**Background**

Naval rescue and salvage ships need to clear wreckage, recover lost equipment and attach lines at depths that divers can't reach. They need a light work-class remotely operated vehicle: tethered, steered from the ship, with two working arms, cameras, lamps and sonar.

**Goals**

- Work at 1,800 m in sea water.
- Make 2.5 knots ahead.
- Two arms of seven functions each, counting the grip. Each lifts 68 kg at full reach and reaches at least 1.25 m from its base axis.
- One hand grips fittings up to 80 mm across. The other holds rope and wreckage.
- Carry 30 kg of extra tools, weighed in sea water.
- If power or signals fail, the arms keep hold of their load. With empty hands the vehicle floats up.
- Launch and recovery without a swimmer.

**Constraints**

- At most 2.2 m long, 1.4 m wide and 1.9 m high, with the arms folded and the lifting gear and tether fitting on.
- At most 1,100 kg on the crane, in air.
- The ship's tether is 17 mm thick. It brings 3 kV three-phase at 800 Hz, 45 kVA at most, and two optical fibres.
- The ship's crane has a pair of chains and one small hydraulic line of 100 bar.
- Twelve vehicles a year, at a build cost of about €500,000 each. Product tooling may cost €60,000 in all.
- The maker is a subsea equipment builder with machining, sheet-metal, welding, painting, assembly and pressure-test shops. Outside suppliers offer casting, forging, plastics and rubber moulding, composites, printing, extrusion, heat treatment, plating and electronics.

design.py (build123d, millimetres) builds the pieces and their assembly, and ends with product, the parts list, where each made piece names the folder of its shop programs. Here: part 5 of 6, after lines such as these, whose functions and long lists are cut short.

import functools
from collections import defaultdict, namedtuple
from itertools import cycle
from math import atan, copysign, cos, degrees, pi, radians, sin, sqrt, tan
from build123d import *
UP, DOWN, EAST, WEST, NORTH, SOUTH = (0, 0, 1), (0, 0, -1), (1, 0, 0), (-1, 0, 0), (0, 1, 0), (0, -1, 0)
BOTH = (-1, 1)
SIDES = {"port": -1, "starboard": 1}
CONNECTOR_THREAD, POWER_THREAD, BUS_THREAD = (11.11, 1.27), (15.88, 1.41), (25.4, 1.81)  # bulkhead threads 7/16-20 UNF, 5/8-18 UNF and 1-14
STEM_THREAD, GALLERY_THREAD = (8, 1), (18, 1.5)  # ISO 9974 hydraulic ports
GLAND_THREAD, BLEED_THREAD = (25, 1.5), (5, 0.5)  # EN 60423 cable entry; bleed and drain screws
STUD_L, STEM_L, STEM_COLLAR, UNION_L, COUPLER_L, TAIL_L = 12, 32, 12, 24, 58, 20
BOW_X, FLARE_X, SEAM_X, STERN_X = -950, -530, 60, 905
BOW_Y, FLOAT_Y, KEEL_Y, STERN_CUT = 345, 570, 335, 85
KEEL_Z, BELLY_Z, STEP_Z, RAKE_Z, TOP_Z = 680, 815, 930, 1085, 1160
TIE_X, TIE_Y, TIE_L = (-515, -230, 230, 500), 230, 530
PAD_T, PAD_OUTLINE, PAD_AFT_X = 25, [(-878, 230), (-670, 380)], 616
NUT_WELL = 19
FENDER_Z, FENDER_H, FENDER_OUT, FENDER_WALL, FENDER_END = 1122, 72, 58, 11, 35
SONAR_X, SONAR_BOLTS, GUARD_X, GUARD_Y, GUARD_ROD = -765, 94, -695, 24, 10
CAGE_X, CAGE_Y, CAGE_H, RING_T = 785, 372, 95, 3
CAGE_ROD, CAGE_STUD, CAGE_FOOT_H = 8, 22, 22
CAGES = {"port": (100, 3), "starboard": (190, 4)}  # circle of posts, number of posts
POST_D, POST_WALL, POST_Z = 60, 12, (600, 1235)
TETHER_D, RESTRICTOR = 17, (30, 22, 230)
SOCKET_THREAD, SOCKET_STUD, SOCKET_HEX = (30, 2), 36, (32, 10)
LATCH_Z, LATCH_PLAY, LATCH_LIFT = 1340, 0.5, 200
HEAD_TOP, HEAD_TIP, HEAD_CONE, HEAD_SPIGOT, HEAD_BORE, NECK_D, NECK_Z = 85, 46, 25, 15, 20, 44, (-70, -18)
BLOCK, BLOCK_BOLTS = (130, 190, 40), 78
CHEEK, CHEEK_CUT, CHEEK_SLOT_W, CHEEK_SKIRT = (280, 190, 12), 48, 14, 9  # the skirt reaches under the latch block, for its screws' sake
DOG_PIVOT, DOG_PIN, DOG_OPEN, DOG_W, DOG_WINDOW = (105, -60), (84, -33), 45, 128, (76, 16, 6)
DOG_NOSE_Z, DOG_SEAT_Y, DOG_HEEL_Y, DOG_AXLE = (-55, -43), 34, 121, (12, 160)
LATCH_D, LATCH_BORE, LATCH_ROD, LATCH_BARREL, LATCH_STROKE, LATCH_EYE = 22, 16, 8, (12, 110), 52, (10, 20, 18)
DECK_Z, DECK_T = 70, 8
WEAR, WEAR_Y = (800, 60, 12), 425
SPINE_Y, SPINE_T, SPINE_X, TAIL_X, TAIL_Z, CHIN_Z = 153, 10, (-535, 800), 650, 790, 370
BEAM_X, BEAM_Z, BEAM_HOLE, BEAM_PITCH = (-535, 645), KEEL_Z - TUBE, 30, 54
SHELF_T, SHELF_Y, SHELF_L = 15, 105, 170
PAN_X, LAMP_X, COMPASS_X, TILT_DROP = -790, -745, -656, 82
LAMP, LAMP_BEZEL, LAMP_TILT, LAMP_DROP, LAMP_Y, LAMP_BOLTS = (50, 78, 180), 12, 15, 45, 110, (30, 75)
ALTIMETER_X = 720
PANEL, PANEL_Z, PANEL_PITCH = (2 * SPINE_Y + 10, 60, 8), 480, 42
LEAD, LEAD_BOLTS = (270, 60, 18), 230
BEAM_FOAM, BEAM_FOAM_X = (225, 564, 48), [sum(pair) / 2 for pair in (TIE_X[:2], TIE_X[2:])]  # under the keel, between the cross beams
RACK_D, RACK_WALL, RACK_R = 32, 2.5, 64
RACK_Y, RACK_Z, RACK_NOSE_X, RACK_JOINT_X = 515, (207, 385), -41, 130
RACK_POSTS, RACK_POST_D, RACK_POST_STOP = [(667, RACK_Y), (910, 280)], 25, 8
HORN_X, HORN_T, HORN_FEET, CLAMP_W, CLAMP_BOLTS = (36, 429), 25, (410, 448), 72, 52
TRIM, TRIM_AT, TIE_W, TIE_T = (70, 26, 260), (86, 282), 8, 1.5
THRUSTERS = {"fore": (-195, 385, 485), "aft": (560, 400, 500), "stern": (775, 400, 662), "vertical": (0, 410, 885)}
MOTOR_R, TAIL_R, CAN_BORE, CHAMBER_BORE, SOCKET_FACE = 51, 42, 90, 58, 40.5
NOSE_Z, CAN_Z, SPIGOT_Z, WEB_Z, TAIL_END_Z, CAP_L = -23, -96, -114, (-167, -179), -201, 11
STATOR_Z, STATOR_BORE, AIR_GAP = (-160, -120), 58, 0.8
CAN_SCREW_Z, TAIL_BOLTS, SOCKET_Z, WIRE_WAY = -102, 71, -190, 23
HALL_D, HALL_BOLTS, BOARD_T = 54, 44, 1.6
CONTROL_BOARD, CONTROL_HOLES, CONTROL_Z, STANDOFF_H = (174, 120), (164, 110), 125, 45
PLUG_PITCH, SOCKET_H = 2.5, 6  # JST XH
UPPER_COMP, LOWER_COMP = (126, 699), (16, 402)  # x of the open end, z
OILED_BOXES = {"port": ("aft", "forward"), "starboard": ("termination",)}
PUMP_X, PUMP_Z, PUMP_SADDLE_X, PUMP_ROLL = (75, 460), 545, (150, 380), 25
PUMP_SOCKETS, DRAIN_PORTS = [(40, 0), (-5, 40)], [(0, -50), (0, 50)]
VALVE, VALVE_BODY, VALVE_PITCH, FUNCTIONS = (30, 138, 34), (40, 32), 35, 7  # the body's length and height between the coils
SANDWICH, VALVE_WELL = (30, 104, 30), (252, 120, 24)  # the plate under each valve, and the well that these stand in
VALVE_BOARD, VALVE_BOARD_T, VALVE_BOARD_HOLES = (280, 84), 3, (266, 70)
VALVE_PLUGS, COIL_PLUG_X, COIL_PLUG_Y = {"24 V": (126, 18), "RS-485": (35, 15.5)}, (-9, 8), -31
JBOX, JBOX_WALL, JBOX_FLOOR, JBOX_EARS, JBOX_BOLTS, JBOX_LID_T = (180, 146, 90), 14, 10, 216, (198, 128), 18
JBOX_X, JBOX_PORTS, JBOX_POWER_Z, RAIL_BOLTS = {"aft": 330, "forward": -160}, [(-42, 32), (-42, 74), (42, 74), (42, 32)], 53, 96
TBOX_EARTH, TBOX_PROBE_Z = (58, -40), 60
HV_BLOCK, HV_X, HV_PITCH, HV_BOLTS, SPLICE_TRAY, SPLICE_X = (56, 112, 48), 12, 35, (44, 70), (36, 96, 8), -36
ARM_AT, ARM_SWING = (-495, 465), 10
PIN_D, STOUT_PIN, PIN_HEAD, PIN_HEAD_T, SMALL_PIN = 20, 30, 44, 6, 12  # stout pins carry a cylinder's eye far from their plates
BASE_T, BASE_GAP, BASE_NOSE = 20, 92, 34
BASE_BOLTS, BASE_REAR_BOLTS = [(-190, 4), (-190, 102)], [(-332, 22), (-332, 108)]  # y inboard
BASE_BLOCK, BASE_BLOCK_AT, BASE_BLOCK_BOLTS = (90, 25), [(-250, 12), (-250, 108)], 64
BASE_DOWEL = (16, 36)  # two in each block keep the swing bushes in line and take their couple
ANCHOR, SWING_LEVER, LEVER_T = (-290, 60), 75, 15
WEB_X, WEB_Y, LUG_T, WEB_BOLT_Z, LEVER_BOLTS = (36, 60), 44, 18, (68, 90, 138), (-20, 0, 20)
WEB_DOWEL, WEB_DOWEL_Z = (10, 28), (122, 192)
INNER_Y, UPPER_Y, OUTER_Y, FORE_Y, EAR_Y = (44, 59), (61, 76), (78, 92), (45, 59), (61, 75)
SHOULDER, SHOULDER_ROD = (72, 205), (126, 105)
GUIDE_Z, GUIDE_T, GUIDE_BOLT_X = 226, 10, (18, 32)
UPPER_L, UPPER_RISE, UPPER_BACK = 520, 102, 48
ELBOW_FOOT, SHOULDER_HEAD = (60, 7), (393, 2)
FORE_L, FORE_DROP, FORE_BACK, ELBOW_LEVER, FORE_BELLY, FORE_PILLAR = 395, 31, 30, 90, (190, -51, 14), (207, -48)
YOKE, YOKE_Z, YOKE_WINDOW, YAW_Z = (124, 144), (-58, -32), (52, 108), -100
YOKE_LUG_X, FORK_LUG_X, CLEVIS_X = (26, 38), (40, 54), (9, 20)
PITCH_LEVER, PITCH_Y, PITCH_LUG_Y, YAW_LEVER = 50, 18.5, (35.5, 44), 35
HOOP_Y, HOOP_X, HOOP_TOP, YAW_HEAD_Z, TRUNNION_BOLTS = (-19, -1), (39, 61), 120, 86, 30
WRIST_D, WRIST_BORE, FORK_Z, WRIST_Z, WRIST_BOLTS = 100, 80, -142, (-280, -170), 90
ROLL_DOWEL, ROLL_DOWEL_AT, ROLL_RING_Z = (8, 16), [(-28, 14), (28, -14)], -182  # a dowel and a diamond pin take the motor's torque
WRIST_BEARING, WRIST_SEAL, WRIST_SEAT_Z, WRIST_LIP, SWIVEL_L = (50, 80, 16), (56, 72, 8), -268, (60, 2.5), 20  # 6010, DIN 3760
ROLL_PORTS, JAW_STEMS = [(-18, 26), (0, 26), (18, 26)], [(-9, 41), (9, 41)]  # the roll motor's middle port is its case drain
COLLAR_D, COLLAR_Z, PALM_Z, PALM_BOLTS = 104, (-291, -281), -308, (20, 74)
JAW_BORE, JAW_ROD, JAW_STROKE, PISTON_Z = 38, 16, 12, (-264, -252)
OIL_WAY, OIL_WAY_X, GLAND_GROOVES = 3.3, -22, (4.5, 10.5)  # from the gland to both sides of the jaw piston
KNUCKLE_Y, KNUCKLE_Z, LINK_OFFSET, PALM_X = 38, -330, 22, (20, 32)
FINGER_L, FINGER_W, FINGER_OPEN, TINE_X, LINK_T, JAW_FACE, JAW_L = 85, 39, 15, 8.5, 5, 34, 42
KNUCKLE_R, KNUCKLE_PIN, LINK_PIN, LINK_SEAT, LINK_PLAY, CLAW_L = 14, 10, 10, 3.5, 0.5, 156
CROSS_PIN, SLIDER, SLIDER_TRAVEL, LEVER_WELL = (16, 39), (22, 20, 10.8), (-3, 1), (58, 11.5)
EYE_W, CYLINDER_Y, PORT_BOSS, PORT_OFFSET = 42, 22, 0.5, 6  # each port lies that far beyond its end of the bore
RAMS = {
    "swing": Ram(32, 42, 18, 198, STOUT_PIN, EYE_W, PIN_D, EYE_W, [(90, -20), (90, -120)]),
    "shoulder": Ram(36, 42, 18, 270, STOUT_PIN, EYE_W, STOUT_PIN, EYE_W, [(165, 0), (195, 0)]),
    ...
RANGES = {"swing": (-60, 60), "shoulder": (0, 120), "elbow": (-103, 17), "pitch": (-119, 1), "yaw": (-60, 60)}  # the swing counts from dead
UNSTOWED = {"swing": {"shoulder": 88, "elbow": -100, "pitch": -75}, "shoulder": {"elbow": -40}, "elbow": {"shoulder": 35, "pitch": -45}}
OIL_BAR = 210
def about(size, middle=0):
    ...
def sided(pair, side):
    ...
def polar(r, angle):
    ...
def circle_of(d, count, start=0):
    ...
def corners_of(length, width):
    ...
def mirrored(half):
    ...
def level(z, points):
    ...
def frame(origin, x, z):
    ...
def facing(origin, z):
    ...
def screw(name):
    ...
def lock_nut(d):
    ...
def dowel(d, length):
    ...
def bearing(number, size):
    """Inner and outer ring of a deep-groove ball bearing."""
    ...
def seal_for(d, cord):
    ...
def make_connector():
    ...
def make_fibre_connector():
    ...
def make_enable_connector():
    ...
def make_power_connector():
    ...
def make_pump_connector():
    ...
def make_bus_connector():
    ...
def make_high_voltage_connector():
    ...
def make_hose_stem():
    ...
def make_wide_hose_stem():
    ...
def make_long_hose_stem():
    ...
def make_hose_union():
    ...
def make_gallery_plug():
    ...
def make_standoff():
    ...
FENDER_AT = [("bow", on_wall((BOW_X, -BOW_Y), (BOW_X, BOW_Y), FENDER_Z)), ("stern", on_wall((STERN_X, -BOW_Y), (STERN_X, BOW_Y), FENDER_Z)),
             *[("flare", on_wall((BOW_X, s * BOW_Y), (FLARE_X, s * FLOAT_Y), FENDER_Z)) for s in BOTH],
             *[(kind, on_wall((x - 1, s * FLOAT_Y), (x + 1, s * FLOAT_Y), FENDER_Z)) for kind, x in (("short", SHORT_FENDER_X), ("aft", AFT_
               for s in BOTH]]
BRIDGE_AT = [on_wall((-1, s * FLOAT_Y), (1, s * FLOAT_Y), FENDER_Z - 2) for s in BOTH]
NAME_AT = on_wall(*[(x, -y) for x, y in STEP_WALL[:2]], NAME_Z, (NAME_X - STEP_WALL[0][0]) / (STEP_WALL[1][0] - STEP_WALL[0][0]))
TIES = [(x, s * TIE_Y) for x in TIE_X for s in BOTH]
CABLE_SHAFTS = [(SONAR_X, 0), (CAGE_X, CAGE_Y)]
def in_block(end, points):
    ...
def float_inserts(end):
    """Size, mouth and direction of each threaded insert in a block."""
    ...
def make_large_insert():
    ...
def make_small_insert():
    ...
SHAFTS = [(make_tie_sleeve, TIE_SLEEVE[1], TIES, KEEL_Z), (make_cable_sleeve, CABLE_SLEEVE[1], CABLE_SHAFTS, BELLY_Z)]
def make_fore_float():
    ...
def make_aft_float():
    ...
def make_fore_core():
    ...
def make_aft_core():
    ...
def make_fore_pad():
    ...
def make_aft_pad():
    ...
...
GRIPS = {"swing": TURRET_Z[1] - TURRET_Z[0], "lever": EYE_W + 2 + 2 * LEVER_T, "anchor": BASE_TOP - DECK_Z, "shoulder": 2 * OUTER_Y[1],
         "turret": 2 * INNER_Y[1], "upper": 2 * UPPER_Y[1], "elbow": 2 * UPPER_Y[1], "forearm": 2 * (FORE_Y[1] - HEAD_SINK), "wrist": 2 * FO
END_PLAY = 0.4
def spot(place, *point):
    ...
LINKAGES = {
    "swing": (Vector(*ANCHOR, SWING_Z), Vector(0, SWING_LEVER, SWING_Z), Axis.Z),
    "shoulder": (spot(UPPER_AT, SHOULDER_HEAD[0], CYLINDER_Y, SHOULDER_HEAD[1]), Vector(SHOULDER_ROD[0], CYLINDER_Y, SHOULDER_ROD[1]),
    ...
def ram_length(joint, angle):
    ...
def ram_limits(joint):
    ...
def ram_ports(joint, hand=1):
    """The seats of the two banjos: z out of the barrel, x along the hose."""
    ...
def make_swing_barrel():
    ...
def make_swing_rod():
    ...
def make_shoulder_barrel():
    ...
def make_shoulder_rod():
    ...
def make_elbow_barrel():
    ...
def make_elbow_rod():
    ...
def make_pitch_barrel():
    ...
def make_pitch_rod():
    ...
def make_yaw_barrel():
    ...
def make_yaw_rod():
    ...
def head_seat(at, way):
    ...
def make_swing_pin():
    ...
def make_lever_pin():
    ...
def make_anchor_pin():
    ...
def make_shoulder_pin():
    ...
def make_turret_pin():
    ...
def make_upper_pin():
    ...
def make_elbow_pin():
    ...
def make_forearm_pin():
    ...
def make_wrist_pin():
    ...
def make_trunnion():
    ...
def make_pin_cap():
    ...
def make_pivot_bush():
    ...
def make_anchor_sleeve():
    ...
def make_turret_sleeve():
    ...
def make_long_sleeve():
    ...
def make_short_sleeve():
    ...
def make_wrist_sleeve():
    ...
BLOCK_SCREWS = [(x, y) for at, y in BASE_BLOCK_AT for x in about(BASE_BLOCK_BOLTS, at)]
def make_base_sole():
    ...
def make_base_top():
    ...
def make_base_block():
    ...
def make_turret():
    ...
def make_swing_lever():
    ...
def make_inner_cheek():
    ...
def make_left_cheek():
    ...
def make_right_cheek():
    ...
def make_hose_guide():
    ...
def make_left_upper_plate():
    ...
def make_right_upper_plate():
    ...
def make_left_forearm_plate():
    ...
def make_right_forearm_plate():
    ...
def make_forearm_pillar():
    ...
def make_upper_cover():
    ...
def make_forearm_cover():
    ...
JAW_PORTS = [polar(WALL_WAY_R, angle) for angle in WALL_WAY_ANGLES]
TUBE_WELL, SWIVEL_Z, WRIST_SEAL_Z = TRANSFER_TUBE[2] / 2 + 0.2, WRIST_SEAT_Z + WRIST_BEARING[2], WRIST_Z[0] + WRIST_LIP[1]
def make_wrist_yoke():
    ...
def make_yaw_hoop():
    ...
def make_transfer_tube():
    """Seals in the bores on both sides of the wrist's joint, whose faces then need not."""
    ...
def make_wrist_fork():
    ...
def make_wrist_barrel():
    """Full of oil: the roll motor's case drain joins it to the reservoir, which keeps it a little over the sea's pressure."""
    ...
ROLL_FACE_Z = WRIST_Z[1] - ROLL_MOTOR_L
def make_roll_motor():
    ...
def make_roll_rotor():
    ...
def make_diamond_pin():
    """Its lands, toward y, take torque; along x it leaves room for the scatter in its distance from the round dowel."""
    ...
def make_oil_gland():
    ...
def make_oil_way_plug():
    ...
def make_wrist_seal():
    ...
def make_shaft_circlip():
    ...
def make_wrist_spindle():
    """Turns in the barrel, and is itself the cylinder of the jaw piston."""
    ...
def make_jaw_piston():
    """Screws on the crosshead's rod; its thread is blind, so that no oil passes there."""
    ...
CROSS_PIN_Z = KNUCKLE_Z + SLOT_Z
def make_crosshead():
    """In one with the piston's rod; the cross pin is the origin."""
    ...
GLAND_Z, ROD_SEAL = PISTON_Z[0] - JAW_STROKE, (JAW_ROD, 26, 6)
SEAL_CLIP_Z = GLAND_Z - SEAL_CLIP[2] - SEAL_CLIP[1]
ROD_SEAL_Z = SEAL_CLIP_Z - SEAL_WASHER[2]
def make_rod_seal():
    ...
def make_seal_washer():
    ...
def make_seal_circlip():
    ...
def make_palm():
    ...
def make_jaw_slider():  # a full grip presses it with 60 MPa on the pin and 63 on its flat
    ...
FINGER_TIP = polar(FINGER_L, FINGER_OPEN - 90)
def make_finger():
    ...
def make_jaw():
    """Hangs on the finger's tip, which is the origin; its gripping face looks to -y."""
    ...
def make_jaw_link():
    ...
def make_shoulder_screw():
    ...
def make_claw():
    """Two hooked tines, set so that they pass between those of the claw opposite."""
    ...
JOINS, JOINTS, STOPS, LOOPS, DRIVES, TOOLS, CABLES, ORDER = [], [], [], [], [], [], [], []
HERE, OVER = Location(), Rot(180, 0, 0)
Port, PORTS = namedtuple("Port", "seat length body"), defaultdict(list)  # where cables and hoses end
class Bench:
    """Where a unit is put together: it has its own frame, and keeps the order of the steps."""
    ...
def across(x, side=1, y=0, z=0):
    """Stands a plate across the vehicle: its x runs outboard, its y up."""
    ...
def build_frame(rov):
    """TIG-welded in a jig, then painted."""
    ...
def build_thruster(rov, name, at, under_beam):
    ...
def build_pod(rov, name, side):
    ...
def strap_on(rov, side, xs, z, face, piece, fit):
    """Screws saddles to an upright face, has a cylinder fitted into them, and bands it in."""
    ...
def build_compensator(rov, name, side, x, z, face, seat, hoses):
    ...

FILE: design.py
def build_valve_pack(rov, name, side):
    pack = rov.aside(f"{name} valve pack", pack_place(side))
    manifold = pack.put(make_manifold)
    pack.put(make_counterbalance_valve, [Pos(x, 0, -VALVE_WELL[2]) for x in VALVE_X])
    pack.bolt_on(make_solenoid_valve, [Pos(x, 0, VALVE_Z) for x in VALVE_X])
    pack.put(make_standoff, [Pos(*p) for p in corners_of(*VALVE_BOARD_HOLES)])
    pack.bolt_on(make_valve_board, Pos(0, 0, STANDOFF_H))
    pack.put(make_hood_gasket)
    pack.close_bleeds(pack.bolt_on(make_valve_hood, Pos(0, 0, GASKET_FITTED) * Rot(0, 0, 90 + 90 * side)))
    stems = [make_wide_hose_stem if k - FIRST_ROLL_WAY[name] in range(2) else make_hose_stem for k in range(2 * FUNCTIONS + 1)]
    pack.screw_in(f"{name} valves", manifold, STEM_THREAD, *stems)
    pack.screw_in(f"{name} pack", manifold, CONNECTOR_THREAD, make_connector)
    pack.screw_in(f"{name} galleries", manifold, GALLERY_THREAD, *(make_hose_union, make_gallery_plug)[::side], make_hose_union, make_hose_union)
    rov.fit(pack, Plane(pack_place(side)).z_dir)
    rov.fasten(manifold)


def build_junction_box(rov, name, x):
    box = rov.aside(f"{name} box", Pos(x, 0, DECK_Z))
    body = box.put(make_junction_box)
    box.put(screw("ISO4762 M4x6"), Pos(BOX_EARTH_X, 0, BOX_FLOOR_Z))
    box.bolt_on(make_terminal_rail, Pos(RAIL_X, 0, BOX_FLOOR_Z))
    box.bolt_on(make_multiplexer, Pos(MUX_X, 0, BOX_FLOOR_Z))
    box.screw_in(name, body, CONNECTOR_THREAD, *[make_fibre_connector if port in FIBRE_WAYS[name] else make_connector for port in range(2 * len(JBOX_PORTS))])
    box.screw_in(f"{name} power", body, POWER_THREAD, make_power_connector)
    box.put(make_box_gasket, Pos(0, 0, JBOX[2]))
    lid = box.bolt_on(make_box_lid, Pos(0, 0, JBOX[2] + GASKET_FITTED))
    box.screw_in(f"{name} oil", lid, STEM_THREAD, make_long_hose_stem)
    box.close_bleeds(lid)
    rov.fit(box, path=[(0, 0, 10), (-1000, 0, 0)])
    rov.fasten(body, onward=[(0, 0, 150), (-1000, 0, 0)])


def build_termination_box(rov):
    box = rov.aside("termination box", TBOX_AT)
    body, floor = box.put(make_termination_box), box.on(Pos(0, 0, BOX_FLOOR_Z))
    floor.put(screw("ISO4762 M4x6"), Pos(*TBOX_EARTH))
    floor.bolt_on(make_barrier_block, Pos(HV_X, 0, 0))
    floor.bolt_on(make_splice_tray, Pos(SPLICE_X, 0, 0))
    box.put(make_leak_probe, TBOX_PROBE, join="glue", to=body, travel=JBOX[2])
    box.screw_in("termination", body, GLAND_THREAD, make_tether_gland)
    box.screw_in("termination", body, BUS_THREAD, make_high_voltage_connector)
    box.screw_in("termination", body, CONNECTOR_THREAD, make_fibre_connector, make_connector)
    box.screw_in("termination oil", body, STEM_THREAD, make_hose_stem)
    box.close_bleeds(body)
    rov.fit(box, EAST, travel=300)
    rov.fasten(body)


def terminate_tether(rov):
    """The tether's core goes down the post and aft into the open box. It is made off there from the stern, and only then is the lid put on."""
    rov.on(Pos(SEAM_X, 0, LATCH_Z + HEAD_TOP)).unit([(make_tether_socket, HERE), (make_bend_restrictor, Pos(0, 0, SOCKET_HEX[1]))])
    box, over_rail = rov.on(TBOX_AT), [(0, 0, 70), (170, 0, 0), (0, 0, 200)]
    box.put(make_box_gasket, Pos(0, 0, JBOX[2]), path=over_rail)
    box.bolt_on(make_termination_lid, Pos(0, 0, JBOX[2] + GASKET_FITTED), path=over_rail)


SHELVES = [Pos(SPINE_X[0], 0, CHIN_Z + 25) * Rot(0, 0, 180), Pos(SPINE_X[1], 0, TAIL_Z - 65)]
LAMPS_AT = Pos(LAMP_X, 0, KEEL_Z - SHELF_T) * Rot(0, 0, 180)


def build_sensors(rov):
    unit = rov.aside("altimeter with connector")
    wired, altimeter = {}, unit.put(make_altimeter, Pos(ALTIMETER_X, 0, DECK_Z) * Rot(0, 0, 90))
    unit.screw_in("altimeter", altimeter, CONNECTOR_THREAD, make_connector)
    rov.fit(unit, path=[(0, 0, 5), (30, 0, 0), (0, 0, LEAD[2]), (320, 0, 0)])
    rov.fasten(altimeter)
    build_termination_box(rov)
    rov.screw_in("fill panel", rov.on(across(SPINE_X[1], z=PANEL_Z)).bolt_on(make_fill_panel), STEM_THREAD, make_quick_coupling)
    for name, shelf in zip(("bow", "stern"), SHELVES):
        wired[f"{name} camera"] = rov.on(shelf).bolt_on(make_fixed_camera, way=EAST)
    head = rov.on(Pos(PAN_X, 0, KEEL_Z - SHELF_T) * Rot(0, 0, 180))
    base, fork, camera = head.unit([(make_pan_base, HERE), (make_pan_fork, HERE, "pan"),
                                    (make_camera_head, Pos(0, 0, -TILT_DROP) * Rot(0, LAMP_TILT, 0), "tilt")], DOWN)
    rov.fasten("Bow shelf-1")
    head.joint("pan", "hinge", "frame", (0, 0, -10), UP, (-90, 90))
    head.joint("tilt", "hinge", "pan", (0, 0, -TILT_DROP), NORTH, (-45, 45))
    # The brakes are self-locking worms
    DRIVES.extend({"joint": joint, "by": by, "rated": 8, "peak": 12, "speed": 30, "brake": True} for joint,
                  by in (("pan", [base, fork]), ("tilt", [fork, camera])))
    wired["pan and tilt"], wired["imaging sonar"] = base, rov.bolt_on(make_imaging_sonar, Pos(PAN_X, 0, KEEL_Z))
    wired["heading sensor"] = rov.bolt_on(make_heading_sensor, Pos(COMPASS_X, 0, KEEL_Z) * Rot(0, 0, 90))
    for name, side in zip(SIDES, BOTH[::-1]):
        lamp, seat = rov.aside(f"{name} lamp", LAMPS_AT), Pos(0, side * (LAMP_Y + LAMP[1] / 2), -LAMP_DROP) * Rot(0, LAMP_TILT, 0)
        bracket = lamp.put(make_lamp_bracket, Rot(0, 0, 90 - 90 * side))
        wired[lamp.name], _ = lamp.unit([(make_lamp_body, seat), (make_lamp_lens, seat)], (0, side, 0))
        lamp.fasten(bracket, only="M10")
        rov.fit(lamp, WEST)
        rov.fasten(bracket, only="M6")
    for name, copy in wired.items():
        rov.screw_in(name, copy, CONNECTOR_THREAD, make_connector)


def build_float(rov):
    rov.bolt_on(make_beam_foam, [Pos(x, 0, BEAM_Z) for x in BEAM_FOAM_X])
    for name, end, skin, core in (("fore", -1, make_fore_float, make_fore_core), ("aft", 1, make_aft_float, make_aft_core)):
        block = rov.aside(f"{name} block")
        shell = block.put(skin)
        for size, points, way in float_inserts(end):
            block.put(make_large_insert if size == 8 else make_small_insert, [facing(p, -way) for p in points], -way, join="press", to=shell)
        for tube, _, points, low in SHAFTS:
            block.put(tube, [Pos(*p) for p in level(low, in_block(end, points))], join="press", to=shell)
        block.put(core, in_place="poured")
        rov.fit(block)
    top = rov.on(Pos(0, 0, TOP_Z))
    top.put(make_fore_pad)
    top.put(make_aft_pad)
    for piece, z in ((make_tie_rod, PAD_T - 3), (make_tie_washer, PAD_T - NUT_WELL), (lock_nut(12), PAD_T - NUT_WELL + 3)):
        top.put(piece, [Pos(x, y, z) for x, y in TIES])
    top.bolt_on(make_dock_collar, Pos(SEAM_X, 0, PAD_T))
    top.fasten(*top.unit([(piece, Pos(SONAR_X, 0, PAD_T)) for piece in (make_sonar_body, make_sonar_head)]))
    guard = top.aside("sonar guard", Pos(GUARD_X, 0, PAD_T))
    foot = guard.put(make_guard_foot)
    guard.put(make_sonar_guard, join="weld", to=foot)
    top.fit(guard)
    top.fasten(foot)
    for (name, side), instrument, hoop in zip(SIDES.items(), (make_flasher, make_transponder), (make_flasher_ring, make_transponder_ring)):
        cage = top.on(Pos(CAGE_X, side * CAGE_Y, 0))
        cage.bolt_on(instrument)
        for number, point in enumerate(circle_of(*CAGES[name], 90), 1):
            post = cage.aside(f"{name} cage post {number}", Pos(*point))
            post.put(make_cage_post)
            post.put(make_cage_foot, way=DOWN, travel=CAGE_STUD + 2 * CAGE_FOOT_H)
            cage.fit(post)
        cage.bolt_on(hoop, Pos(0, 0, CAGE_H))

    fenders = {"bow": (make_bow_fender, make_bow_strip), "flare": (make_flare_fender, make_flare_strip), "short": (make_short_fender, make_short_strip),
               "aft": (make_aft_fender, make_aft_strip), "stern": (make_stern_fender, make_stern_strip)}
    for number, (kind, at) in enumerate(FENDER_AT, 1):
        unit = rov.aside(f"fender {number}", at)
        unit.put(fenders[kind][0])
        strip = unit.put(fenders[kind][1], Pos(0, 0, FENDER_WALL), EAST)
        rov.on(at).fit(unit)
        rov.fasten(strip)
    for at in BRIDGE_AT:
        rov.on(at).bolt_on(make_bridge_plate)
    rov.on(NAME_AT).bolt_on(make_name_plate)

def build_latch(rov):
    """The latch rides on the tether. It stays on the crane's chains when the vehicle dives, and slides down to catch it again."""
    middle = Pos(SEAM_X, 0, LATCH_Z)
    latch = rov.aside("latch frame", middle, "latch")
    latch.put(make_lift_block, Pos(0, 0, BLOCK_Z))
    cap = latch.bolt_on(make_latch_cap, Pos(0, 0, HEAD_TOP))
    faces = [across(s * BLOCK[0] / 2, s) for s in BOTH]
    cheeks = [latch.on(face).put(make_lift_cheek) for face in faces]
    sill = latch.put(make_latch_block, Pos(0, 0, SILL_Z), DOWN)
    latch.fasten(*cheeks)
    for face in faces:
        latch.on(face).put(make_hoist_ring, Pos(0, BLOCK_Z, CHEEK[2]))
    rov.fit(latch, travel=LATCH_LIFT + RESTRICTOR[2])
    latch, dogs = rov.on(middle, "latch"), [f"{name} dog" for name in SIDES]
    latch.joint("latch", "slide", "frame", (0, 0, SILL_Z), UP, (0, LATCH_LIFT), comes_out=True, after=dict.fromkeys(dogs, DOG_OPEN),
                holds_by="load")  # the crane's pull lifts it, and it falls back by its weight
    STOPS.append({"joint": "latch", "at": 0, "between": [cap, "Lift head-1"]})
    for dog, side, meanwhile in zip(dogs, BOTH, ({dogs[1]: 0}, {dogs[0]: DOG_OPEN})):
        half = latch.on(Rot(0, 0, 90 - 90 * side))
        STOPS.append({"joint": dog, "at": 0, "between": [half.put(make_latch_dog, way=NORTH, body=dog), sill]})
        half.put(dowel(*DOG_AXLE), facing((-DOG_AXLE[1] / 2, *DOG_PIVOT), EAST), EAST, join="press", to=cheeks)
        half.joint(dog, "hinge", "latch", (0, *DOG_PIVOT), WEST, (0, DOG_OPEN), after=meanwhile)
    ram, reach = latch.on(faces[0] * Pos(-DOG_PIN[0], DOG_PIN[1], CHEEK[2])), 2 * DOG_PIN[0]
    parts = ram.unit([(make_latch_release, HERE, "latch barrel"), (make_latch_rod, HERE, "latch rod")])
    for dog, x in zip(dogs, (reach, 0)):
        pin = ram.put(make_latch_screw, Pos(x, 0, (DOG_W - BLOCK[0]) / 2 - CHEEK[2]), body=dog)
        STOPS.append({"joint": dog, "at": DOG_OPEN, "between": [pin, cheeks[0]]})
    # 500 N on the rod's area, less the spring: too weak to drop a hanging vehicle. The barrel's reaction opens the other dog.
    DRIVES.append({"joint": dogs[0], "by": parts, "rated": 10, "peak": 12, "speed": 90})
    ram.joint("latch barrel", "hinge", dogs[1], (0, 0, LATCH_AXIS), UP)
    ram.joint("latch rod", "slide", "latch barrel", (LATCH_BARREL[1], 0, LATCH_AXIS), EAST, (-1, LATCH_STROKE - 1))
    ram.loop("latch rod", dogs[0], (reach, 0, LATCH_AXIS), UP)


def build_rack(rov):
    seats = [across(x, -s, s * RACK_Y, RACK_Z[0]) for s in BOTH for x in HORN_X]
    for seat in seats:
        rov.on(seat).put(make_rack_horn, way=WEST)
    rov.fasten("Deck-1")
    rov.bolt_on(make_wear_strip, [Pos(WEAR_X, s * WEAR_Y, 0) for s in BOTH], DOWN)
    rack = rov.aside("rack")  # TIG-welded and polished
    lower = rack.put(make_rack_rail, Pos(0, 0, RACK_Z[0]))
    posts = rack.put(make_rack_post, [Pos(x, y, RACK_Z[0] + RACK_POST_STOP) for x, y in mirrored(RACK_POSTS)], join="weld", to=lower)
    upper = rack.put(make_rack_rail, Pos(0, 0, RACK_Z[1]) * OVER, join="weld", to=posts)
    noses = rack.put(make_rack_nose, [Pos(RACK_JOINT_X, s * RACK_Y, RACK_Z[0]) for s in BOTH], WEST, join="weld", to=[lower, upper])
    rov.fit(rack, path=[(0, 0, RACK_D / 2 + 1), (1200, 0, 0)])
    for seat, tube in zip(seats, (noses[0], lower, noses[1], lower)):
        rov.bolt_on(make_rack_clamp, seat, path=[(0, 0, 6), (-5, 0, 0), (0, 0, 16), (0, copysign(200, seat.position.Y), 0)], join="clamp", to=tube)
    trim = rov.on(Pos(TRIM_AT[0], -RACK_Y - (RACK_D + TRIM[1]) / 2, TRIM_AT[1]))
    bar = trim.put(make_trim_bar, way=SOUTH)
    trim.put(make_upright_tie, [Pos(x, 0, 0) for x in about(TRIM[0] - 24)], join="tie", to=bar, in_place="tied")
    trim.put(make_level_tie, join="tie", to=[bar, noses[0]], in_place="tied")


def pin_through(bench, pin, grip, middle, way):
    """A pivot pin and the screws in its head from one side, and its cap and screw from the other."""
    middle, way = Vector(middle), Vector(way)
    bench.bolt_on(pin, head_seat(middle + way * (grip / 2), way), way)
    bench.bolt_on(make_pin_cap, facing(middle - way * (grip / 2), -way), -way)


def fit_ram(bench, arm, joint, pieces, foot_on, eye_on, way, foot=None, eye=None, hand=1):
    """A cylinder between two links, and the torque that it gives at their joint."""
    foot, eye, axis = foot or LINKAGES[joint][0], eye or LINKAGES[joint][1], LINKAGES[joint][2].direction
    along, length, barrel, rod = (eye - foot).normalized(), (eye - foot).length, f"{arm} {joint} barrel", f"{arm} {joint} rod"
    seats, unit = [frame(at, axis.cross(along), along) for at in (foot, eye)], bench.aside(f"{arm} {joint} cylinder", body=barrel)
    copies = unit.unit(list(zip(pieces, seats, (barrel, rod))))
    for port in ram_ports(joint, hand):
        unit.banjo(barrel, seats[0] * port)
    bench.fit(unit, way)
    bench.joint(barrel, "hinge", foot_on, foot, axis)
    bench.joint(rod, "slide", barrel, foot + along * RAMS[joint].barrel, along, [end - length for end in ram_limits(joint)])
    bench.loop(rod, eye_on, eye, axis)
    ram, middle = RAMS[joint], sum(RANGES[joint]) / 2
    lever = abs(ram_length(joint, middle + 1) - ram_length(joint, middle - 1)) / radians(2)
    pull, push = (round(OIL_BAR / 10 * pi / 4 * (ram.bore ** 2 - d ** 2) * lever / 1000) for d in (ram.rod, 0))
    # Rated is the pull and peak the push, at mid-range; both fall toward the ends. The proportional valve sets the speed.
    # The brake is the counterbalance valve
    DRIVES.append({"joint": f"{arm} {joint}", "by": copies, "rated": pull, "peak": push, "speed": 30, "brake": True})


def bushed(bench, name, piece, at, seats):
    """A piece with its bushes pressed in, ready to be fitted."""
    unit = bench.aside(name)
    copy = unit.put(piece, at)
    for point, way in seats:
        unit.put(make_pivot_bush, facing(point, way), way, join="press", to=copy)
    return unit, copy


def build_hand(wrist, arm, side):
    yaw, roll, jaw = (f"{arm} {joint}" for joint in ("yaw", "roll", "jaw"))
    hand = wrist.aside(f"{arm} hand", body=yaw)
    turning = hand.on(body=roll)
    spindle = turning.put(make_wrist_spindle)  # stands with its collar on the anvil while the bearings are pressed on by their inner rings
    turning.put(make_oil_way_plug, Pos(OIL_WAY_X, 0, COLLAR_Z[0]), DOWN, join="press", to=spindle)
    housing = hand.aside(f"{arm} wrist barrel")
    barrel = housing.put(make_wrist_barrel)
    housing.put(make_wrist_seal, Pos(0, 0, WRIST_SEAL_Z + WRIST_SEAL[2]) * OVER, join="press", to=barrel)
    hand.fit(housing)
    rings = [hand.unit([(piece, Pos(0, 0, WRIST_SEAT_Z), body) for piece, body in zip(bearing(6010, WRIST_BEARING), (roll, yaw))])[0]]
    hand.put(make_oil_gland, Pos(0, 0, SWIVEL_Z))
    rings.append(hand.unit([(piece, Pos(0, 0, ROLL_FACE_Z - WRIST_BEARING[2]), body) for piece, body in zip(bearing(6010, WRIST_BEARING), (roll, yaw))])[0])
    JOINS.extend([inner, spindle, "press"] for inner in rings)
    turning.put(make_shaft_circlip, Pos(0, 0, ROLL_FACE_Z), join="snap", to=spindle)
    cartridge = hand.aside(f"{arm} roll motor")
    motor = cartridge.unit([(make_roll_motor, HERE), (make_roll_rotor, HERE, roll)])
    cartridge.put(seal_for(WRIST_BORE, 2.5), Pos(0, 0, ROLL_RING_Z))
    for pin, (x, y) in zip((dowel(*ROLL_DOWEL), make_diamond_pin), ROLL_DOWEL_AT):
        cartridge.put(pin, frame((x, y, WRIST_Z[1] - ROLL_DOWEL[1] / 2), (x, y, 0), UP), join="press", to=motor[0])
    hand.fit(cartridge)
    hand.put(make_transfer_tube, [Pos(*p) for p in level(WRIST_Z[1] - TUBE_WELL, ROLL_PORTS + JAW_PORTS)])
    fork = hand.bolt_on(make_wrist_fork)
    hand.screw_in(f"{arm} hand", fork, STEM_THREAD, *[make_wide_hose_stem] * len(ROLL_PORTS), *[make_hose_stem] * len(JAW_STEMS))
    hand.joint(roll, "hinge", yaw, (0, 0, WRIST_SEAT_Z), UP)
    DRIVES.append({"joint": roll, "by": motor, "rated": 170, "peak": 205, "speed": 35 * 6})

    plunger = hand.aside(f"{arm} jaw piston", body=jaw)
    piston = plunger.put(make_jaw_piston)
    plunger.put(seal_for(JAW_BORE, 2.5), Pos(0, 0, sum(PISTON_Z) / 2))
    gland = turning.aside(f"{arm} palm")
    palm = gland.put(make_palm)
    gland.put(seal_for(JAW_BORE, 2.5), Pos(0, 0, GLAND_Z - 9))
    gland.put(make_rod_seal, Pos(0, 0, ROD_SEAL_Z) * OVER, join="press", to=palm)
    gland.put(make_seal_washer, Pos(0, 0, ROD_SEAL_Z))
    gland.put(make_seal_circlip, Pos(0, 0, SEAL_CLIP_Z + 0.05), join="snap", to=palm)
    crosshead = gland.put(make_crosshead, Pos(0, 0, CROSS_PIN_Z), DOWN, jaw)
    gland.fit(plunger)
    hand.fit(gland, DOWN)
    turning.fasten(palm)
    hand.joint(jaw, "slide", roll, (0, 0, GLAND_Z), DOWN, about(2 * JAW_STROKE))
    pull, push = (round(OIL_BAR / 10 * pi / 4 * (JAW_BORE ** 2 - d ** 2)) for d in (JAW_ROD, 0))
    DRIVES.append({"joint": jaw, "by": [spindle, piston], "rated": pull, "peak": push, "speed": 12, "brake": True})  # held by its counterbalance valve
    halves, root = {1: turning, 2: turning.on(Rot(0, 0, 180))}, Vector(0, KNUCKLE_Y, KNUCKLE_Z)
    for number, half in halves.items():
        finger = f"{arm} finger {number}"
        lever, slider = half.aside(f"{finger} with slider", body=finger), f"{arm} slider {number}"
        lever.put(make_finger if side < 0 else make_claw, Pos(root))
        lever.put(make_jaw_slider, frame((TINE_X + 0.1, 0, CROSS_PIN_Z), NORTH, EAST), EAST, slider)
        half.fit(lever, NORTH)
        half.put(dowel(KNUCKLE_PIN, 60), facing(root - (30, 0, 0), EAST), EAST, join="press", to=palm)
        half.joint(finger, "hinge", roll, root, EAST)
        half.joint(slider, "slide", finger, (TINE_X + SLIDER[2] / 2, 0, CROSS_PIN_Z), NORTH, SLIDER_TRAVEL)
        half.loop(slider, jaw, (TINE_X + SLIDER[2] / 2, 0, CROSS_PIN_Z), EAST)
    hand.put(dowel(*CROSS_PIN), facing((-CROSS_PIN[1] / 2, 0, CROSS_PIN_Z), EAST), EAST, jaw, join="press", to=crosshead)
    if side < 0:
        for number, half in halves.items():
            finger, tip = f"{arm} finger {number}", f"{arm} tip {number}"
            end, inward = root + (0, *FINGER_TIP), Vector(0, -LINK_OFFSET, 0)
            pad = half.put(make_jaw, Pos(end), DOWN, tip)
            half.put(dowel(KNUCKLE_PIN, 60), facing(end - (30, 0, 0), EAST), EAST, tip, join="press", to=pad)
            half.joint(tip, "hinge", finger, end, EAST)
            link = f"{arm} link {number}"
            for out in (Vector(EAST), Vector(WEST)):
                half.put(make_jaw_link, frame(root + inward + out * (PALM_X[1] + LINK_PLAY / 2), end - root, out), out, link)
                for at, body in ((root, roll), (end, tip)):
                    half.put(make_shoulder_screw, facing(at + inward + out * (PALM_X[1] - LINK_SEAT), out), out, body)
            half.joint(link, "hinge", roll, root + inward, EAST)
            half.loop(link, tip, end + inward, EAST)
    TOOLS.append({"on": palm, "at": hand.point((0, 0, KNUCKLE_Z - FINGER_L - JAW_L / 2)), "payload_kg": 68})
    return hand, fork


def spacer(bench, piece, at, wall, way):
    inward = -copysign(1, wall)
    bench.put(piece, facing((at[0], wall + inward * END_PLAY / 2, at[1]), (0, inward, 0)), way)


def unstowed(arm, joint):
    return {f"{arm} {other}": angle for other, angle in UNSTOWED[joint].items()}


def build_limb(turret, arm, side):
    """From the wrist back to the shoulder."""
    swing, shoulder, elbow, pitch, yaw = (f"{arm} {joint}" for joint in RANGES)
    limb = turret.aside(f"{arm} limb")
    upper, fore, wrist = limb.on(UPPER_AT, shoulder), limb.on(FORE_AT, elbow), limb.on(WRIST_AT, pitch)
    upper.joint(shoulder, "hinge", swing, (0, 0, 0), NORTH, RANGES["shoulder"], after=unstowed(arm, "shoulder"))
    fore.joint(elbow, "hinge", shoulder, (0, 0, 0), NORTH, RANGES["elbow"], after=unstowed(arm, "elbow"))
    wrist.joint(pitch, "hinge", elbow, (0, 0, 0), NORTH, RANGES["pitch"])
    wrist.joint(yaw, "hinge", pitch, (0, 0, YAW_Z), EAST, RANGES["yaw"])

    unit, yoke = bushed(wrist, f"{arm} yoke", make_wrist_yoke, HERE, [((s * YOKE_LUG_X[1], 0, YAW_Z), (s, 0, 0)) for s in BOTH])
    wrist.fit(unit)
    fit_ram(limb, arm, "yaw", (make_yaw_barrel, make_yaw_rod), pitch, yaw, UP)
    hoop = wrist.put(make_yaw_hoop)
    wrist.fasten(yoke)
    wrist.put(dowel(SMALL_PIN, 120), facing((-60, sum(HOOP_Y) / 2, YAW_HEAD_Z), EAST), EAST, join="press", to=hoop)
    hand, fork = build_hand(wrist, arm, side)
    wrist.fit(hand, DOWN)
    pin_through(wrist.on(body=yaw), make_wrist_pin, GRIPS["wrist"], (0, 0, YAW_Z), EAST)
    wrist.put(dowel(SMALL_PIN, 40), facing((-20, -YAW_LEVER, YAW_Z), EAST), EAST, yaw, join="press", to=fork)
    fit_ram(limb, arm, "pitch", (make_pitch_barrel, make_pitch_rod), elbow, pitch, UP)
    wrist.put(dowel(SMALL_PIN, 60), facing((-PITCH_LEVER, PITCH_LUG_Y[1], 0), SOUTH), NORTH, join="press", to=[hoop, yoke])

    plates = []
    for s, plate in zip(BOTH, (make_right_forearm_plate, make_left_forearm_plate)):
        unit, copy = bushed(fore, f"{arm} {plate.name.lower()}", plate, HERE, [((x, s * FORE_Y[1], 0), (0, s, 0)) for x in (0, FORE_L)])
        fore.fit(unit)
        wrist.bolt_on(make_trunnion, frame((0, s * EAR_Y[1], 0), EAST, (0, s, 0)), (0, s, 0))
        plates.append(copy)
    fore.put(make_forearm_pillar, facing((FORE_PILLAR[0], 0, FORE_PILLAR[1]), NORTH), DOWN)
    fore.fasten(*plates)
    fit_ram(limb, arm, "elbow", (make_elbow_barrel, make_elbow_rod), shoulder, elbow, DOWN)
    spacer(fore, make_wrist_sleeve, (ELBOW_LEVER, 0), FORE_Y[0], UP)
    pin_through(fore, make_forearm_pin, GRIPS["forearm"], (ELBOW_LEVER, 0, 0), NORTH)

    for s, plate in zip(BOTH, (make_right_upper_plate, make_left_upper_plate)):
        upper.fit(bushed(upper, f"{arm} {plate.name.lower()}", plate, HERE, [((0, s * UPPER_Y[0], 0), (0, -s, 0))])[0], (0, s, 0))
    pin_through(upper, make_elbow_pin, GRIPS["elbow"], (UPPER_L, 0, 0), SOUTH)
    fit_ram(limb, arm, "shoulder", (make_shoulder_barrel, make_shoulder_rod), shoulder, swing, WEST)
    for s, (x, z) in zip(BOTH, (ELBOW_FOOT, SHOULDER_HEAD)):
        spacer(upper, make_short_sleeve, (x, z), s * UPPER_Y[0], UP)
        spacer(upper, make_long_sleeve, (x, z), -s * UPPER_Y[0], UP)
        pin_through(upper, make_upper_pin, GRIPS["upper"], (x, 0, z), NORTH)
    upper.bolt_on(make_upper_cover, Pos(0, 0, UPPER_BACK))
    fore.bolt_on(make_forearm_cover, Pos(0, 0, FORE_BACK))
    return limb


def build_arm(rov, arm, side):
    swing, inboard = f"{arm} swing", HERE if side > 0 else OVER
    base = rov.aside(f"{arm} arm", arm_place(side))
    sole = base.put(make_base_sole, Pos(0, 0, DECK_Z + BASE_T / 2) * inboard)
    base.put(make_pivot_bush, facing((0, 0, DECK_Z), DOWN), DOWN, join="press", to=sole)
    for number, (x, y) in enumerate(BASE_BLOCK_AT, 1):
        unit = base.aside(f"{arm} base block {number}", Pos(x, side * y, DECK_Z + BASE_T))
        block = unit.put(make_base_block)
        for z, way in ((0, DOWN), (BASE_GAP, UP)):
            unit.put(dowel(*BASE_DOWEL), Pos(0, 0, z - BASE_DOWEL[1] / 2), way, join="press", to=block)
        base.fit(unit)
    anchor, lever = Vector(ANCHOR[0], side * ANCHOR[1], SWING_Z), Vector(0, side * SWING_LEVER, SWING_Z)
    base.put(make_anchor_sleeve, Pos(anchor.X, anchor.Y, DECK_Z + BASE_T + END_PLAY / 2))
    fit_ram(base, arm, "swing", (make_swing_barrel, make_swing_rod), "frame", swing, UP, anchor, lever.rotate(Axis.Z, side * ARM_SWING), side)
    base.put(make_anchor_sleeve, Pos(anchor + (0, 0, (EYE_W + END_PLAY) / 2)))
    base.fit(bushed(base, f"{arm} base top", make_base_top, Pos(0, 0, BASE_TOP - BASE_T / 2) * inboard, [((0, 0, BASE_TOP), UP)])[0])
    base.put(screw("ISO4762 M12x130"), [Pos(x, side * y, BASE_TOP) for x, y in BLOCK_SCREWS])
    pin_through(base, make_anchor_pin, GRIPS["anchor"], anchor, UP)

    turret = base.on(Rot(0, 0, side * ARM_SWING), swing)
    unit = turret.aside(f"{arm} turret")
    block = unit.put(make_turret)
    unit.put(make_swing_lever, [Pos(0, 0, z) * inboard for z in LEVER_Z], WEST)
    unit.fasten(block)
    for s in BOTH:
        seats = [facing((sum(WEB_X) / 2, s * (WEB_Y - WEB_DOWEL[1] / 2), z), (0, s, 0)) for z in WEB_DOWEL_Z]
        unit.put(dowel(*WEB_DOWEL), seats, (0, s, 0), join="press", to=block)
    turret.fit(unit, EAST)
    pin_through(turret, make_swing_pin, GRIPS["swing"], (0, 0, SWING_Z), UP)
    pin_through(turret, make_lever_pin, GRIPS["lever"], lever, UP)
    turret.joint(swing, "hinge", "frame", (0, 0, SWING_Z), UP, [end - side * ARM_SWING for end in RANGES["swing"]], after=unstowed(arm, "swing"))
    for s, cheek in zip(BOTH, (make_right_cheek, make_left_cheek)):
        turret.put(make_inner_cheek, Pos(0, sided(INNER_Y, s)[0], 0), (0, s, 0))
        turret.bolt_on(cheek, way=(0, s, 0))
    turret.bolt_on(make_hose_guide, Pos(0, 0, GUIDE_Z))
    turret.fit(build_limb(turret, arm, side), path=[(0, 0, 80), (300, 0, 0)])
    pin_through(turret, make_shoulder_pin, GRIPS["shoulder"], UPPER_AT.position, NORTH)
    spacer(turret, make_turret_sleeve, SHOULDER_ROD, -INNER_Y[0], EAST)
    pin_through(turret, make_turret_pin, GRIPS["turret"], (SHOULDER_ROD[0], 0, SHOULDER_ROD[1]), NORTH)

    rov.fit(base, path=[(0, 0, 10), (0, side * 500, 0)])
    feet = rov.on(arm_place(side))
    feet.put(screw("ISO4762 M12x45"), [Pos(x, side * y, DECK_Z + BASE_T) for x, y in BASE_BOLTS], travel=2 * BASE_GAP + BASE_T)
    feet.put(screw("ISO4762 M12x55"), [Pos(x, side * y, DECK_Z + BASE_T) for x, y in BASE_REAR_BOLTS], travel=2 * BASE_GAP + BASE_T)


def arm_place(side):
    return Pos(ARM_AT[0], side * ARM_AT[1], 0) * Rot(0, 0, 180)


def build_vehicle():
    rov = Bench()
    bulkheads = build_frame(rov)
    unit = rov.aside("transformer with connectors")
    transformer = unit.put(make_transformer, Pos(TIE_X[1], 0, BEAM_Z) * OVER)
    unit.screw_in("transformer", transformer, BUS_THREAD, make_high_voltage_connector, make_bus_connector)
    rov.fit(unit, path=[(0, 0, -5), (-900, 0, 0)])
    rov.fasten(transformer, onward=[(0, 0, -100), (-900, 0, 0)])
    for name, x in JBOX_X.items():
        build_junction_box(rov, name, x)
    for name, side in SIDES.items():
        build_arm(rov, name, side)
        couplers = [make_wide_hose_coupler if k - FIRST_ROLL_WAY[name] in range(len(ROLL_PORTS)) else make_hose_coupler for k in range(2 * FUNCTIONS + 1)]
        rov.screw_in(f"{name} bulkhead", bulkheads[name], STEM_THREAD, *couplers)
        build_pod(rov, name, side)
        supply = strap_on(rov, side, PUMP_SADDLE_X, PUMP_Z, SPINE_Y, make_low_saddle,
                          lambda y: rov.put(make_pump_unit if y < 0 else make_reservoir,
                                            frame((PUMP_X[0], y, PUMP_Z), (0, *polar(1, 90 - side * PUMP_ROLL)), EAST), (0, side, 0)))
        rov.screw_in(f"{name} supply", supply, GALLERY_THREAD, make_hose_union)
        rov.screw_in(f"{name} supply", supply, STEM_THREAD, make_hose_stem, *[make_wide_hose_stem] * len(DRAIN_PORTS))
        rov.screw_in("pump", supply, POWER_THREAD, make_pump_connector)
        rov.screw_in("pump", supply, CONNECTOR_THREAD, make_enable_connector)
        build_compensator(rov, f"{name} lower compensator", side, *LOWER_COMP, SPINE_Y, make_high_saddle, 2 + len(OILED_BOXES[name]))
        build_compensator(rov, f"{name} upper compensator", side, *UPPER_COMP, KEEL_Y, make_upper_saddle, 1 + len(THRUSTERS))
        build_valve_pack(rov, name, side)
        for kind in THRUSTERS:
            build_thruster(rov, f"{name} {kind} propeller", thruster_place(kind, side), kind == "fore")
    build_sensors(rov)
    build_rack(rov)
    build_float(rov)
    terminate_tether(rov)
    build_latch(rov)


# ---------------------------------------------------------------- cables and hoses

TETHER, POWER, SIGNAL, OILED = (TETHER_D, "#e2672f rubber"), (10, "black rubber"), (8, "black rubber"), (10, "#5a3c22 rubber")
HIGH_VOLTAGE, BUS, OPTICAL = (14, "#e2672f rubber"), (18, "black rubber"), (7, "#2b8fa3 rubber")
MAIN_HOSE, HOSE = (14, "black rubber"), (6, "black rubber")
WIDE_HOSE = (8, "black rubber")  # DN4 hose to the roll motor; from its case, nylon tube 8 x 1, which passes 2 l/min of cold oil under the wrist seal's 5 bar
FEEDER, EARTH, LOOM, PAIRS, WIRE = (4, "red plastic"), (3, "green and yellow plastic"), (3, "grey plastic"), (2, "white plastic"), (1.5, "red plastic")
HEAVY, FIBRE = (7, "red plastic"), (2, "yellow plastic")
THRUSTER_OIL_RUNS = {"aft": [(590, 360, 705), (600, 240, 695), (700, 220, 590)],
                     "fore": [(540, 380, 620), (480, 300, 620), (400, 200, 615), (-290, 185, 610)],
                     "vertical": [(545, 400, 615), (470, 320, 615), (200, 295, 615), (70, 215, 625), (50, 200, 720), (40, 200, 1040)],
                     "stern": [(590, 400, 740), (690, 225, 740), (900, 210, 700)]}
BOX_OIL_RUNS = {"aft": [(430, 200, 280), (430, 100, 285)], "forward": [(440, 220, 290), (440, 60, 280), (150, 20, 240), (-50, 15, 240)],
                "termination": [(420, 180, 375), (415, 45, 360), (520, 0, 300)]}
DRAIN_RUNS = {"port": [(-370, -190, 400), (-130, -180, 470), (-80, -100, 510), (-70, 185, 520)],
              "starboard": [(-370, 190, 400), (-130, 180, 440), (-40, 250, 490)]}
LANE_GAP = 0.5
LOOP_X, LOOP_Y, LOOP_Z, LOOP_TIER = -150, 505, 125, (4, 12)  # the arm hoses' slack lies in tiers behind the base, and pays out as the arm unfolds


def out_of(port, lead):
    return [(port.body, spot(port.seat, 0, 0, port.length + more)) for more in (0, lead)]


def behind(port, depth):
    """The inner end of a fitting."""
    return Port(port.seat * OVER, depth, port.body)


def terminal(place, point, way):
    return Port(place * facing(point, way), 0, "frame")


def via(place, *points, body="frame"):
    return [(body, spot(place, *point)) for point in points]


def beside(side, *points):
    return via(HERE, *[(x, side * y, z) for x, y, z in points])


def lay(kind, start, way, end, leads=None):
    """A cable from port to port, square out of each, that rounds the corners of its way."""
    d, finish = kind
    first, last = leads or (3.5 * d, 3.5 * d)
    bodies, points = zip(*out_of(start, first), *way, *out_of(end, last)[::-1])
    legs = [b - a for a, b in zip(points, points[1:])]
    turns = [0, *[tan(radians(come.get_angle(go) / 2)) + 1e-6 for come, go in zip(legs, legs[1:])], 0]
    room = [leg.length / (a + b) for leg, a, b in zip(legs, turns, turns[1:])]  # the widest bends that each leg has room for
    through = [(bodies[0], points[0], legs[0].normalized())]
    for k, (come, go) in enumerate(zip(legs, legs[1:]), 1):
        setback = min(room[k - 1], room[k], 15 * d) * turns[k]
        for heading, shift in ((come.normalized(), -setback), (go.normalized(), setback)):
            at = points[k] + heading * shift
            if min((at - through[-1][1]).length, (at - points[-1]).length) > d / 2:
                through.append((bodies[k], at, heading))
    through.append((bodies[-1], points[-1], legs[-1].normalized()))
    CABLES.append({"d": d, "finish": finish, "through": [[body, list(at), list(heading)] for body, at, heading in through]})


def lay_power():
    gland, high, _, _ = PORTS["termination"]
    (primary, secondary), (supply, bus), (low, pump), control = (PORTS[name] for name in ("transformer", "port bus", "port pod", "starboard pod"))
    crown, sweep_z = LATCH_Z + HEAD_TOP + SOCKET_HEX[1] + RESTRICTOR[2], gland.seat.position.Z
    lay(TETHER, terminal(HERE, (SEAM_X, 0, crown), DOWN), via(HERE, (SEAM_X, 0, sweep_z)), gland._replace(length=-STUD_L), (crown - POST_Z[0], 80))
    lay(HIGH_VOLTAGE, high, via(HERE, (500, -40, 345), (100, -35, 330), (-30, 10, 215)), primary, (45, 90))
    lay(BUS, secondary, beside(-1, (-80, 105, 250), (385, 95, 215), (400, 175, 185)), supply, (80, 65))
    lay(BUS, bus, via(HERE, (400, -160, 245), (405, 160, 190)), PORTS["starboard bus"][0], (60, 60))
    lay(POWER, PORTS["aft power"][1], beside(-1, (500, 110, 150), (440, 220, 125)), low, (35, 35))
    lay(POWER, pump, beside(-1, (465, 330, 460), (480, 320, 585), (545, 325, 610)), PORTS["pump"][0], (40, 30))
    lay(SIGNAL, control[0], via(HERE, (465, 140, 275), (490, -190, 265), (525, -235, 440)), PORTS["pump"][1], (30, 30))
    for k, (name, side) in enumerate(SIDES.items()):
        fore, aft, stern, vertical = (PORTS[f"{name} {kind} propeller"][0] for kind in THRUSTERS)
        high, low = 375 + 26 * k, 120 - 41 * k
        lay(POWER, control[1 + 2 * k], via(HERE, (440, 255 + 60 * k, high)) + beside(side, (440, 80, high), (560, 80, 440)), aft, (35, 150))
        lay(POWER, control[2 + 2 * k], via(HERE, (440, 285 + 60 * k, high + 13)) + beside(side, (440, 60, high + 13), (600, 60, 560), (720, 90, 662)), stern,
            (35, 135))
        for port, z, y, rest, end in ((5, low, 95, [(-320, 110, 410), (-365, 100, 500), (-350, 215, 510), (-360, 220, 595)], fore),
                                      (6, low - 12, 110, [(-90, 110, 480), (-90, 270, 550), (10, 365, 605), (85, 365, 690), (112, 290, 800), (105, 245, 1025)],
                                       vertical)):
            trunk = via(HERE, (440, 245 + 30 * (port - 5 + 2 * k), z + 10), (440, 198, z + 10),
                        (440, 148, z + 80)) + beside(side, (440, y, z + 90), (380, y, 300), (0, y, 400))
            lay(POWER if end is fore else OILED, control[port + 2 * k], trunk + beside(side, *rest), end)

def lay_signals():
    aft, fore, (_, _, fibres, probe) = PORTS["aft"], PORTS["forward"], PORTS["termination"]
    lay(OPTICAL, fibres, via(HERE, (520, -35, 305), (160, -42, 290)), aft[0], (40, 60))
    lay(OPTICAL, aft[3], [], fore[7])
    lay(POWER, PORTS["aft power"][0], [], PORTS["forward power"][1])
    lay(SIGNAL, probe, via(HERE, (520, 30, 315), (150, -5, 300), (60, -30, 140)), fore[4], (40, 30))
    lay(SIGNAL, aft[4], [], PORTS["altimeter"][0], (70, 40))
    lay(SIGNAL, aft[5], [], PORTS["stern camera"][0], (120, 90))
    lay(SIGNAL, aft[6], via(HERE, (610, 110, 770), (610, CAGE_Y, 770), (*CABLE_SHAFTS[1], 785)), terminal(HERE, (*CABLE_SHAFTS[1], TOP_Z), DOWN),
        (100, TOP_Z - BELLY_Z))
    lay(SIGNAL, aft[7], beside(1, (495, 120, 150), (490, 240, 110), (445, 365, 110)), PORTS["starboard pod"][9], (30, 30))
    lay(SIGNAL, fore[2], [], PORTS["bow camera"][0], (50, 60))
    lay(SIGNAL, fore[5], via(HERE, (-10, -30, 260), (-380, -15, 360), (-400, 0, 600), (-600, 0, 600), (-600, 0, 789), (SONAR_X, 0, 789)),
        terminal(HERE, (*CABLE_SHAFTS[0], TOP_Z + PAD_T), DOWN), (30, TOP_Z + PAD_T - BELLY_Z))
    lay(SIGNAL, fore[1], via(HERE, (-400, -40, 600), (-600, -40, 600), (-600, -40, 720), (-680, -120, 744)), PORTS["imaging sonar"][0], (40, 30))
    lay(SIGNAL, fore[6], via(HERE, (-10, 55, 260), (-380, 55, 360), (-400, 45, 600), (-600, 45, 600), (-600, 45, 730), (-600, 105, 730)),
        PORTS["heading sensor"][0], (30, 32))
    lay(SIGNAL, PORTS["forward power"][0], via(HERE, (-410, -20, 560), (-620, -15, 580)), PORTS["pan and tilt"][0], (55, 30))
    for (name, side), lamp, pack in zip(SIDES.items(), (fore[0], fore[3]), aft[1:3]):
        lay(SIGNAL, lamp, beside(side, (-410, 90, 515), (-540, 110, 580)), PORTS[f"{name} lamp"][0], (65, 40))
        lay(SIGNAL, pack, beside(side, (170, 100, 190), (150, 185, 205), (240, 185, 200)), PORTS[f"{name} pack"][0], (35, 60))


def lay_oil_lines():
    pump, tank, near, far = (PORTS[name] for name in ("port supply", "starboard supply", "port galleries", "starboard galleries"))
    lay(MAIN_HOSE, tank[0], [], pump[0], (44, 44))
    lay(MAIN_HOSE, near[2], via(HERE, (460, -200, 220), (460, 200, 260)), far[2], (45, 45))
    lay(MAIN_HOSE, near[3], via(HERE, (460, -240, 255), (490, 0, 245), (460, 240, 220)), far[3], (45, 45))
    for (name, side), supply, gallery in zip(SIDES.items(), (pump, tank), (near[1], far[0])):
        lay(MAIN_HOSE, supply[1], beside(side, (-60, 200, 330)), gallery, (30, 45))
        panel = [behind(port, TAIL_L) for port in PORTS["fill panel"][::-side]]
        lower, upper = (PORTS[f"{name} {tier} compensator"] for tier in ("lower", "upper"))
        lay(HOSE, lower[0], beside(side, (435, 120, 435)), panel[0], (20, 60))
        lay(HOSE, supply[2], beside(side, (515, 215, 610), (570, 200, 635), (570, 110, 650)), panel[1], (20, 85))
        lay(HOSE, upper[0], beside(side, (575, 300, 700), (575, 25, 660)), panel[2], (60, 100))
        lay(HOSE, lower[1], beside(side, (425, 215, 340), (330, 190, 300), (85, 190, 290)), PORTS[f"{name} valves"][-1], (30, 70))
        for port, box in zip(lower[2:], OILED_BOXES[name]):
            lay(HOSE, port, beside(side, *BOX_OIL_RUNS[box]), PORTS[f"{box} oil"][0], (20, 60))
        for port, (kind, run) in zip(upper[1:], THRUSTER_OIL_RUNS.items()):
            lay(HOSE, port, beside(side, *run), PORTS[f"{name} {kind} propeller oil"][0], (20, 20))


def lay_pack_hoses(arm, side, couplers):
    """From the service ports to the back of the bulkhead."""
    for k, (valve, coupler) in enumerate(zip(PORTS[f"{arm} valves"], couplers)):
        lead = 40 + 6 * k
        lane = out_of(valve, lead)[1][1]
        run = [(-20, 0, lane.Z - 20), (-90, 60 - 6 * k, 88 + 7 * (k % 3)), (-170, 25, 110), (-290, 35, 130 + 8 * (k % 2)),
               (-440, 80 - 4 * k, 215 + 14 * (k % 2))]
        kind = WIDE_HOSE if k - FIRST_ROLL_WAY[arm] in range(2) else HOSE
        lay(kind, valve, via(HERE, *[(x, lane.Y + side * out, z) for x, out, z in run]), behind(coupler, TAIL_L), (lead, 45))


def lay_arm_hoses(arm, side):
    """Two for each function and the wrist's drain: from the bulkhead in a slack loop to the turret, and up under the covers."""
    swing, shoulder, elbow, pitch, _ = (f"{arm} {joint}" for joint in RANGES)
    turret = arm_place(side) * Rot(0, 0, side * ARM_SWING)
    upper, fore, wrist = (functools.partial(via, turret * at, body=body) for at, body in ((UPPER_AT, shoulder), (FORE_AT, elbow), (WRIST_AT, pitch)))
    ports, hand = {joint: PORTS[f"{arm} {joint} barrel"] for joint in RANGES}, PORTS[f"{arm} hand"]
    lanes = [*ports["elbow"], *ports["yaw"][::-1], *hand, *ports["pitch"], *ports["shoulder"]]
    ends, couplers = [*ports["swing"], *lanes[::side]], list(PORTS[f"{arm} bulkhead"])
    wide = hand[:len(ROLL_PORTS)]
    widths = [(WIDE_HOSE if end in wide else HOSE)[0] + LANE_GAP for end in lanes]
    last_bends = [upper((85, -55, 100)), upper((150, -34, 50)), wrist((-22, 14, 25)), wrist((0, 19, 20), (15, 20, -10)),
                  *[wrist((*stem, 5)) for stem in ROLL_PORTS + JAW_STEMS], fore((75, 21, 31)), fore((150, 28, 22)),
                  upper((200, 30, 45)), upper((65, 54, 105))]
    for k, (coupler, end) in enumerate(zip(couplers, ends)):
        if end in lanes:
            lane = lanes.index(end)
            y = sum(widths[:lane]) + (widths[lane] - sum(widths)) / 2
            tier = k if side < 0 else k + (-1) ** k  # of each pair, the hose from the upper coupler lies on top
            x, abeam, z = LOOP_X + tier * LOOP_TIER[0], side * LOOP_Y - y, LOOP_Z + tier * LOOP_TIER[1]
            way = via(HERE, (x, coupler.seat.position.Y, z), (x, abeam, z), (-280, abeam, 220))
            way += via(turret, (-125, y, 214), (-46, y, 214), body=swing)
            if 0 < lane < len(lanes) - 1:
                way += upper((90, y, 52))
            if end in lanes[2:-2]:
                way += upper((UPPER_L - 55, y, 52), (UPPER_L + 20, y, 30)) + fore((-20, y, 30), (45, y, 37))
            if end in lanes[2:-4]:
                way += fore((FORE_L - 115, y + 24, 27))
            way += last_bends[lane]
        else:  # the swing cylinder's two pass under the loop, and round the edge of the base
            x = -305 - 20 * k
            way = beside(side, (x, 405, 207), (x, LOOP_Y, 207), (x, LOOP_Y, 163))
            if end is ports["swing"][0]:
                way += via(arm_place(side), (-165, side * 45, 160))
        lay(WIDE_HOSE if end in wide else HOSE, coupler, way, end, (50 + 3 * k, 20 if k != 1 else 75))
    drain = behind(couplers.pop(ends.index(hand[1])), TAIL_L)
    lay(WIDE_HOSE, drain, via(HERE, *DRAIN_RUNS[arm]), PORTS["starboard supply"][3 + (side < 0)], (15, 40))
    lay_pack_hoses(arm, side, couplers)


def lay_motor_leads(motor):
    floor = SOCKET_FACE - STUD_L
    for y in (-2, 0, 2):
        winding = terminal(motor, (STATOR_BORE / 2 + 2, y, STATOR_Z[0] - 2.5), WEST)
        lay(WIRE, terminal(motor, (floor, y, SOCKET_Z + 1), WEST), via(motor, (WIRE_WAY, y, SOCKET_Z + 12)), winding, (7, 8))
    lay(WIRE, terminal(motor, (floor, 0, SOCKET_Z - 2), WEST), [], terminal(motor, (12, 0, WEB_Z[1] - BOARD_T), DOWN), (12, 5))


def lay_pack_leads(name, side):
    pack, mouth, edge, top = pack_place(side), STANDOFF_H + VALVE_BOARD_T + SOCKET_H, VALVE_BOARD[0] / 2 + 5, VALVE_Z + VALVE[2]
    for kind, plug, y in zip((LOOM, PAIRS), VALVE_PLUGS.values(), (2, -2)):
        lay(kind, behind(PORTS[f"{name} pack"][0], STUD_L), via(pack, (edge, y, 35), (edge, y, mouth + 14)), terminal(pack, (*plug, mouth), UP), (70, 14))
    for x in [valve + plug + pin for valve in VALVE_X for plug in COIL_PLUG_X for pin in (0, PLUG_PITCH)]:
        lay(WIRE, terminal(pack, (x, 15 - VALVE[1] / 2, top), UP), [], terminal(pack, (x, COIL_PLUG_Y, mouth), UP), (mouth + 10 - top, 10))
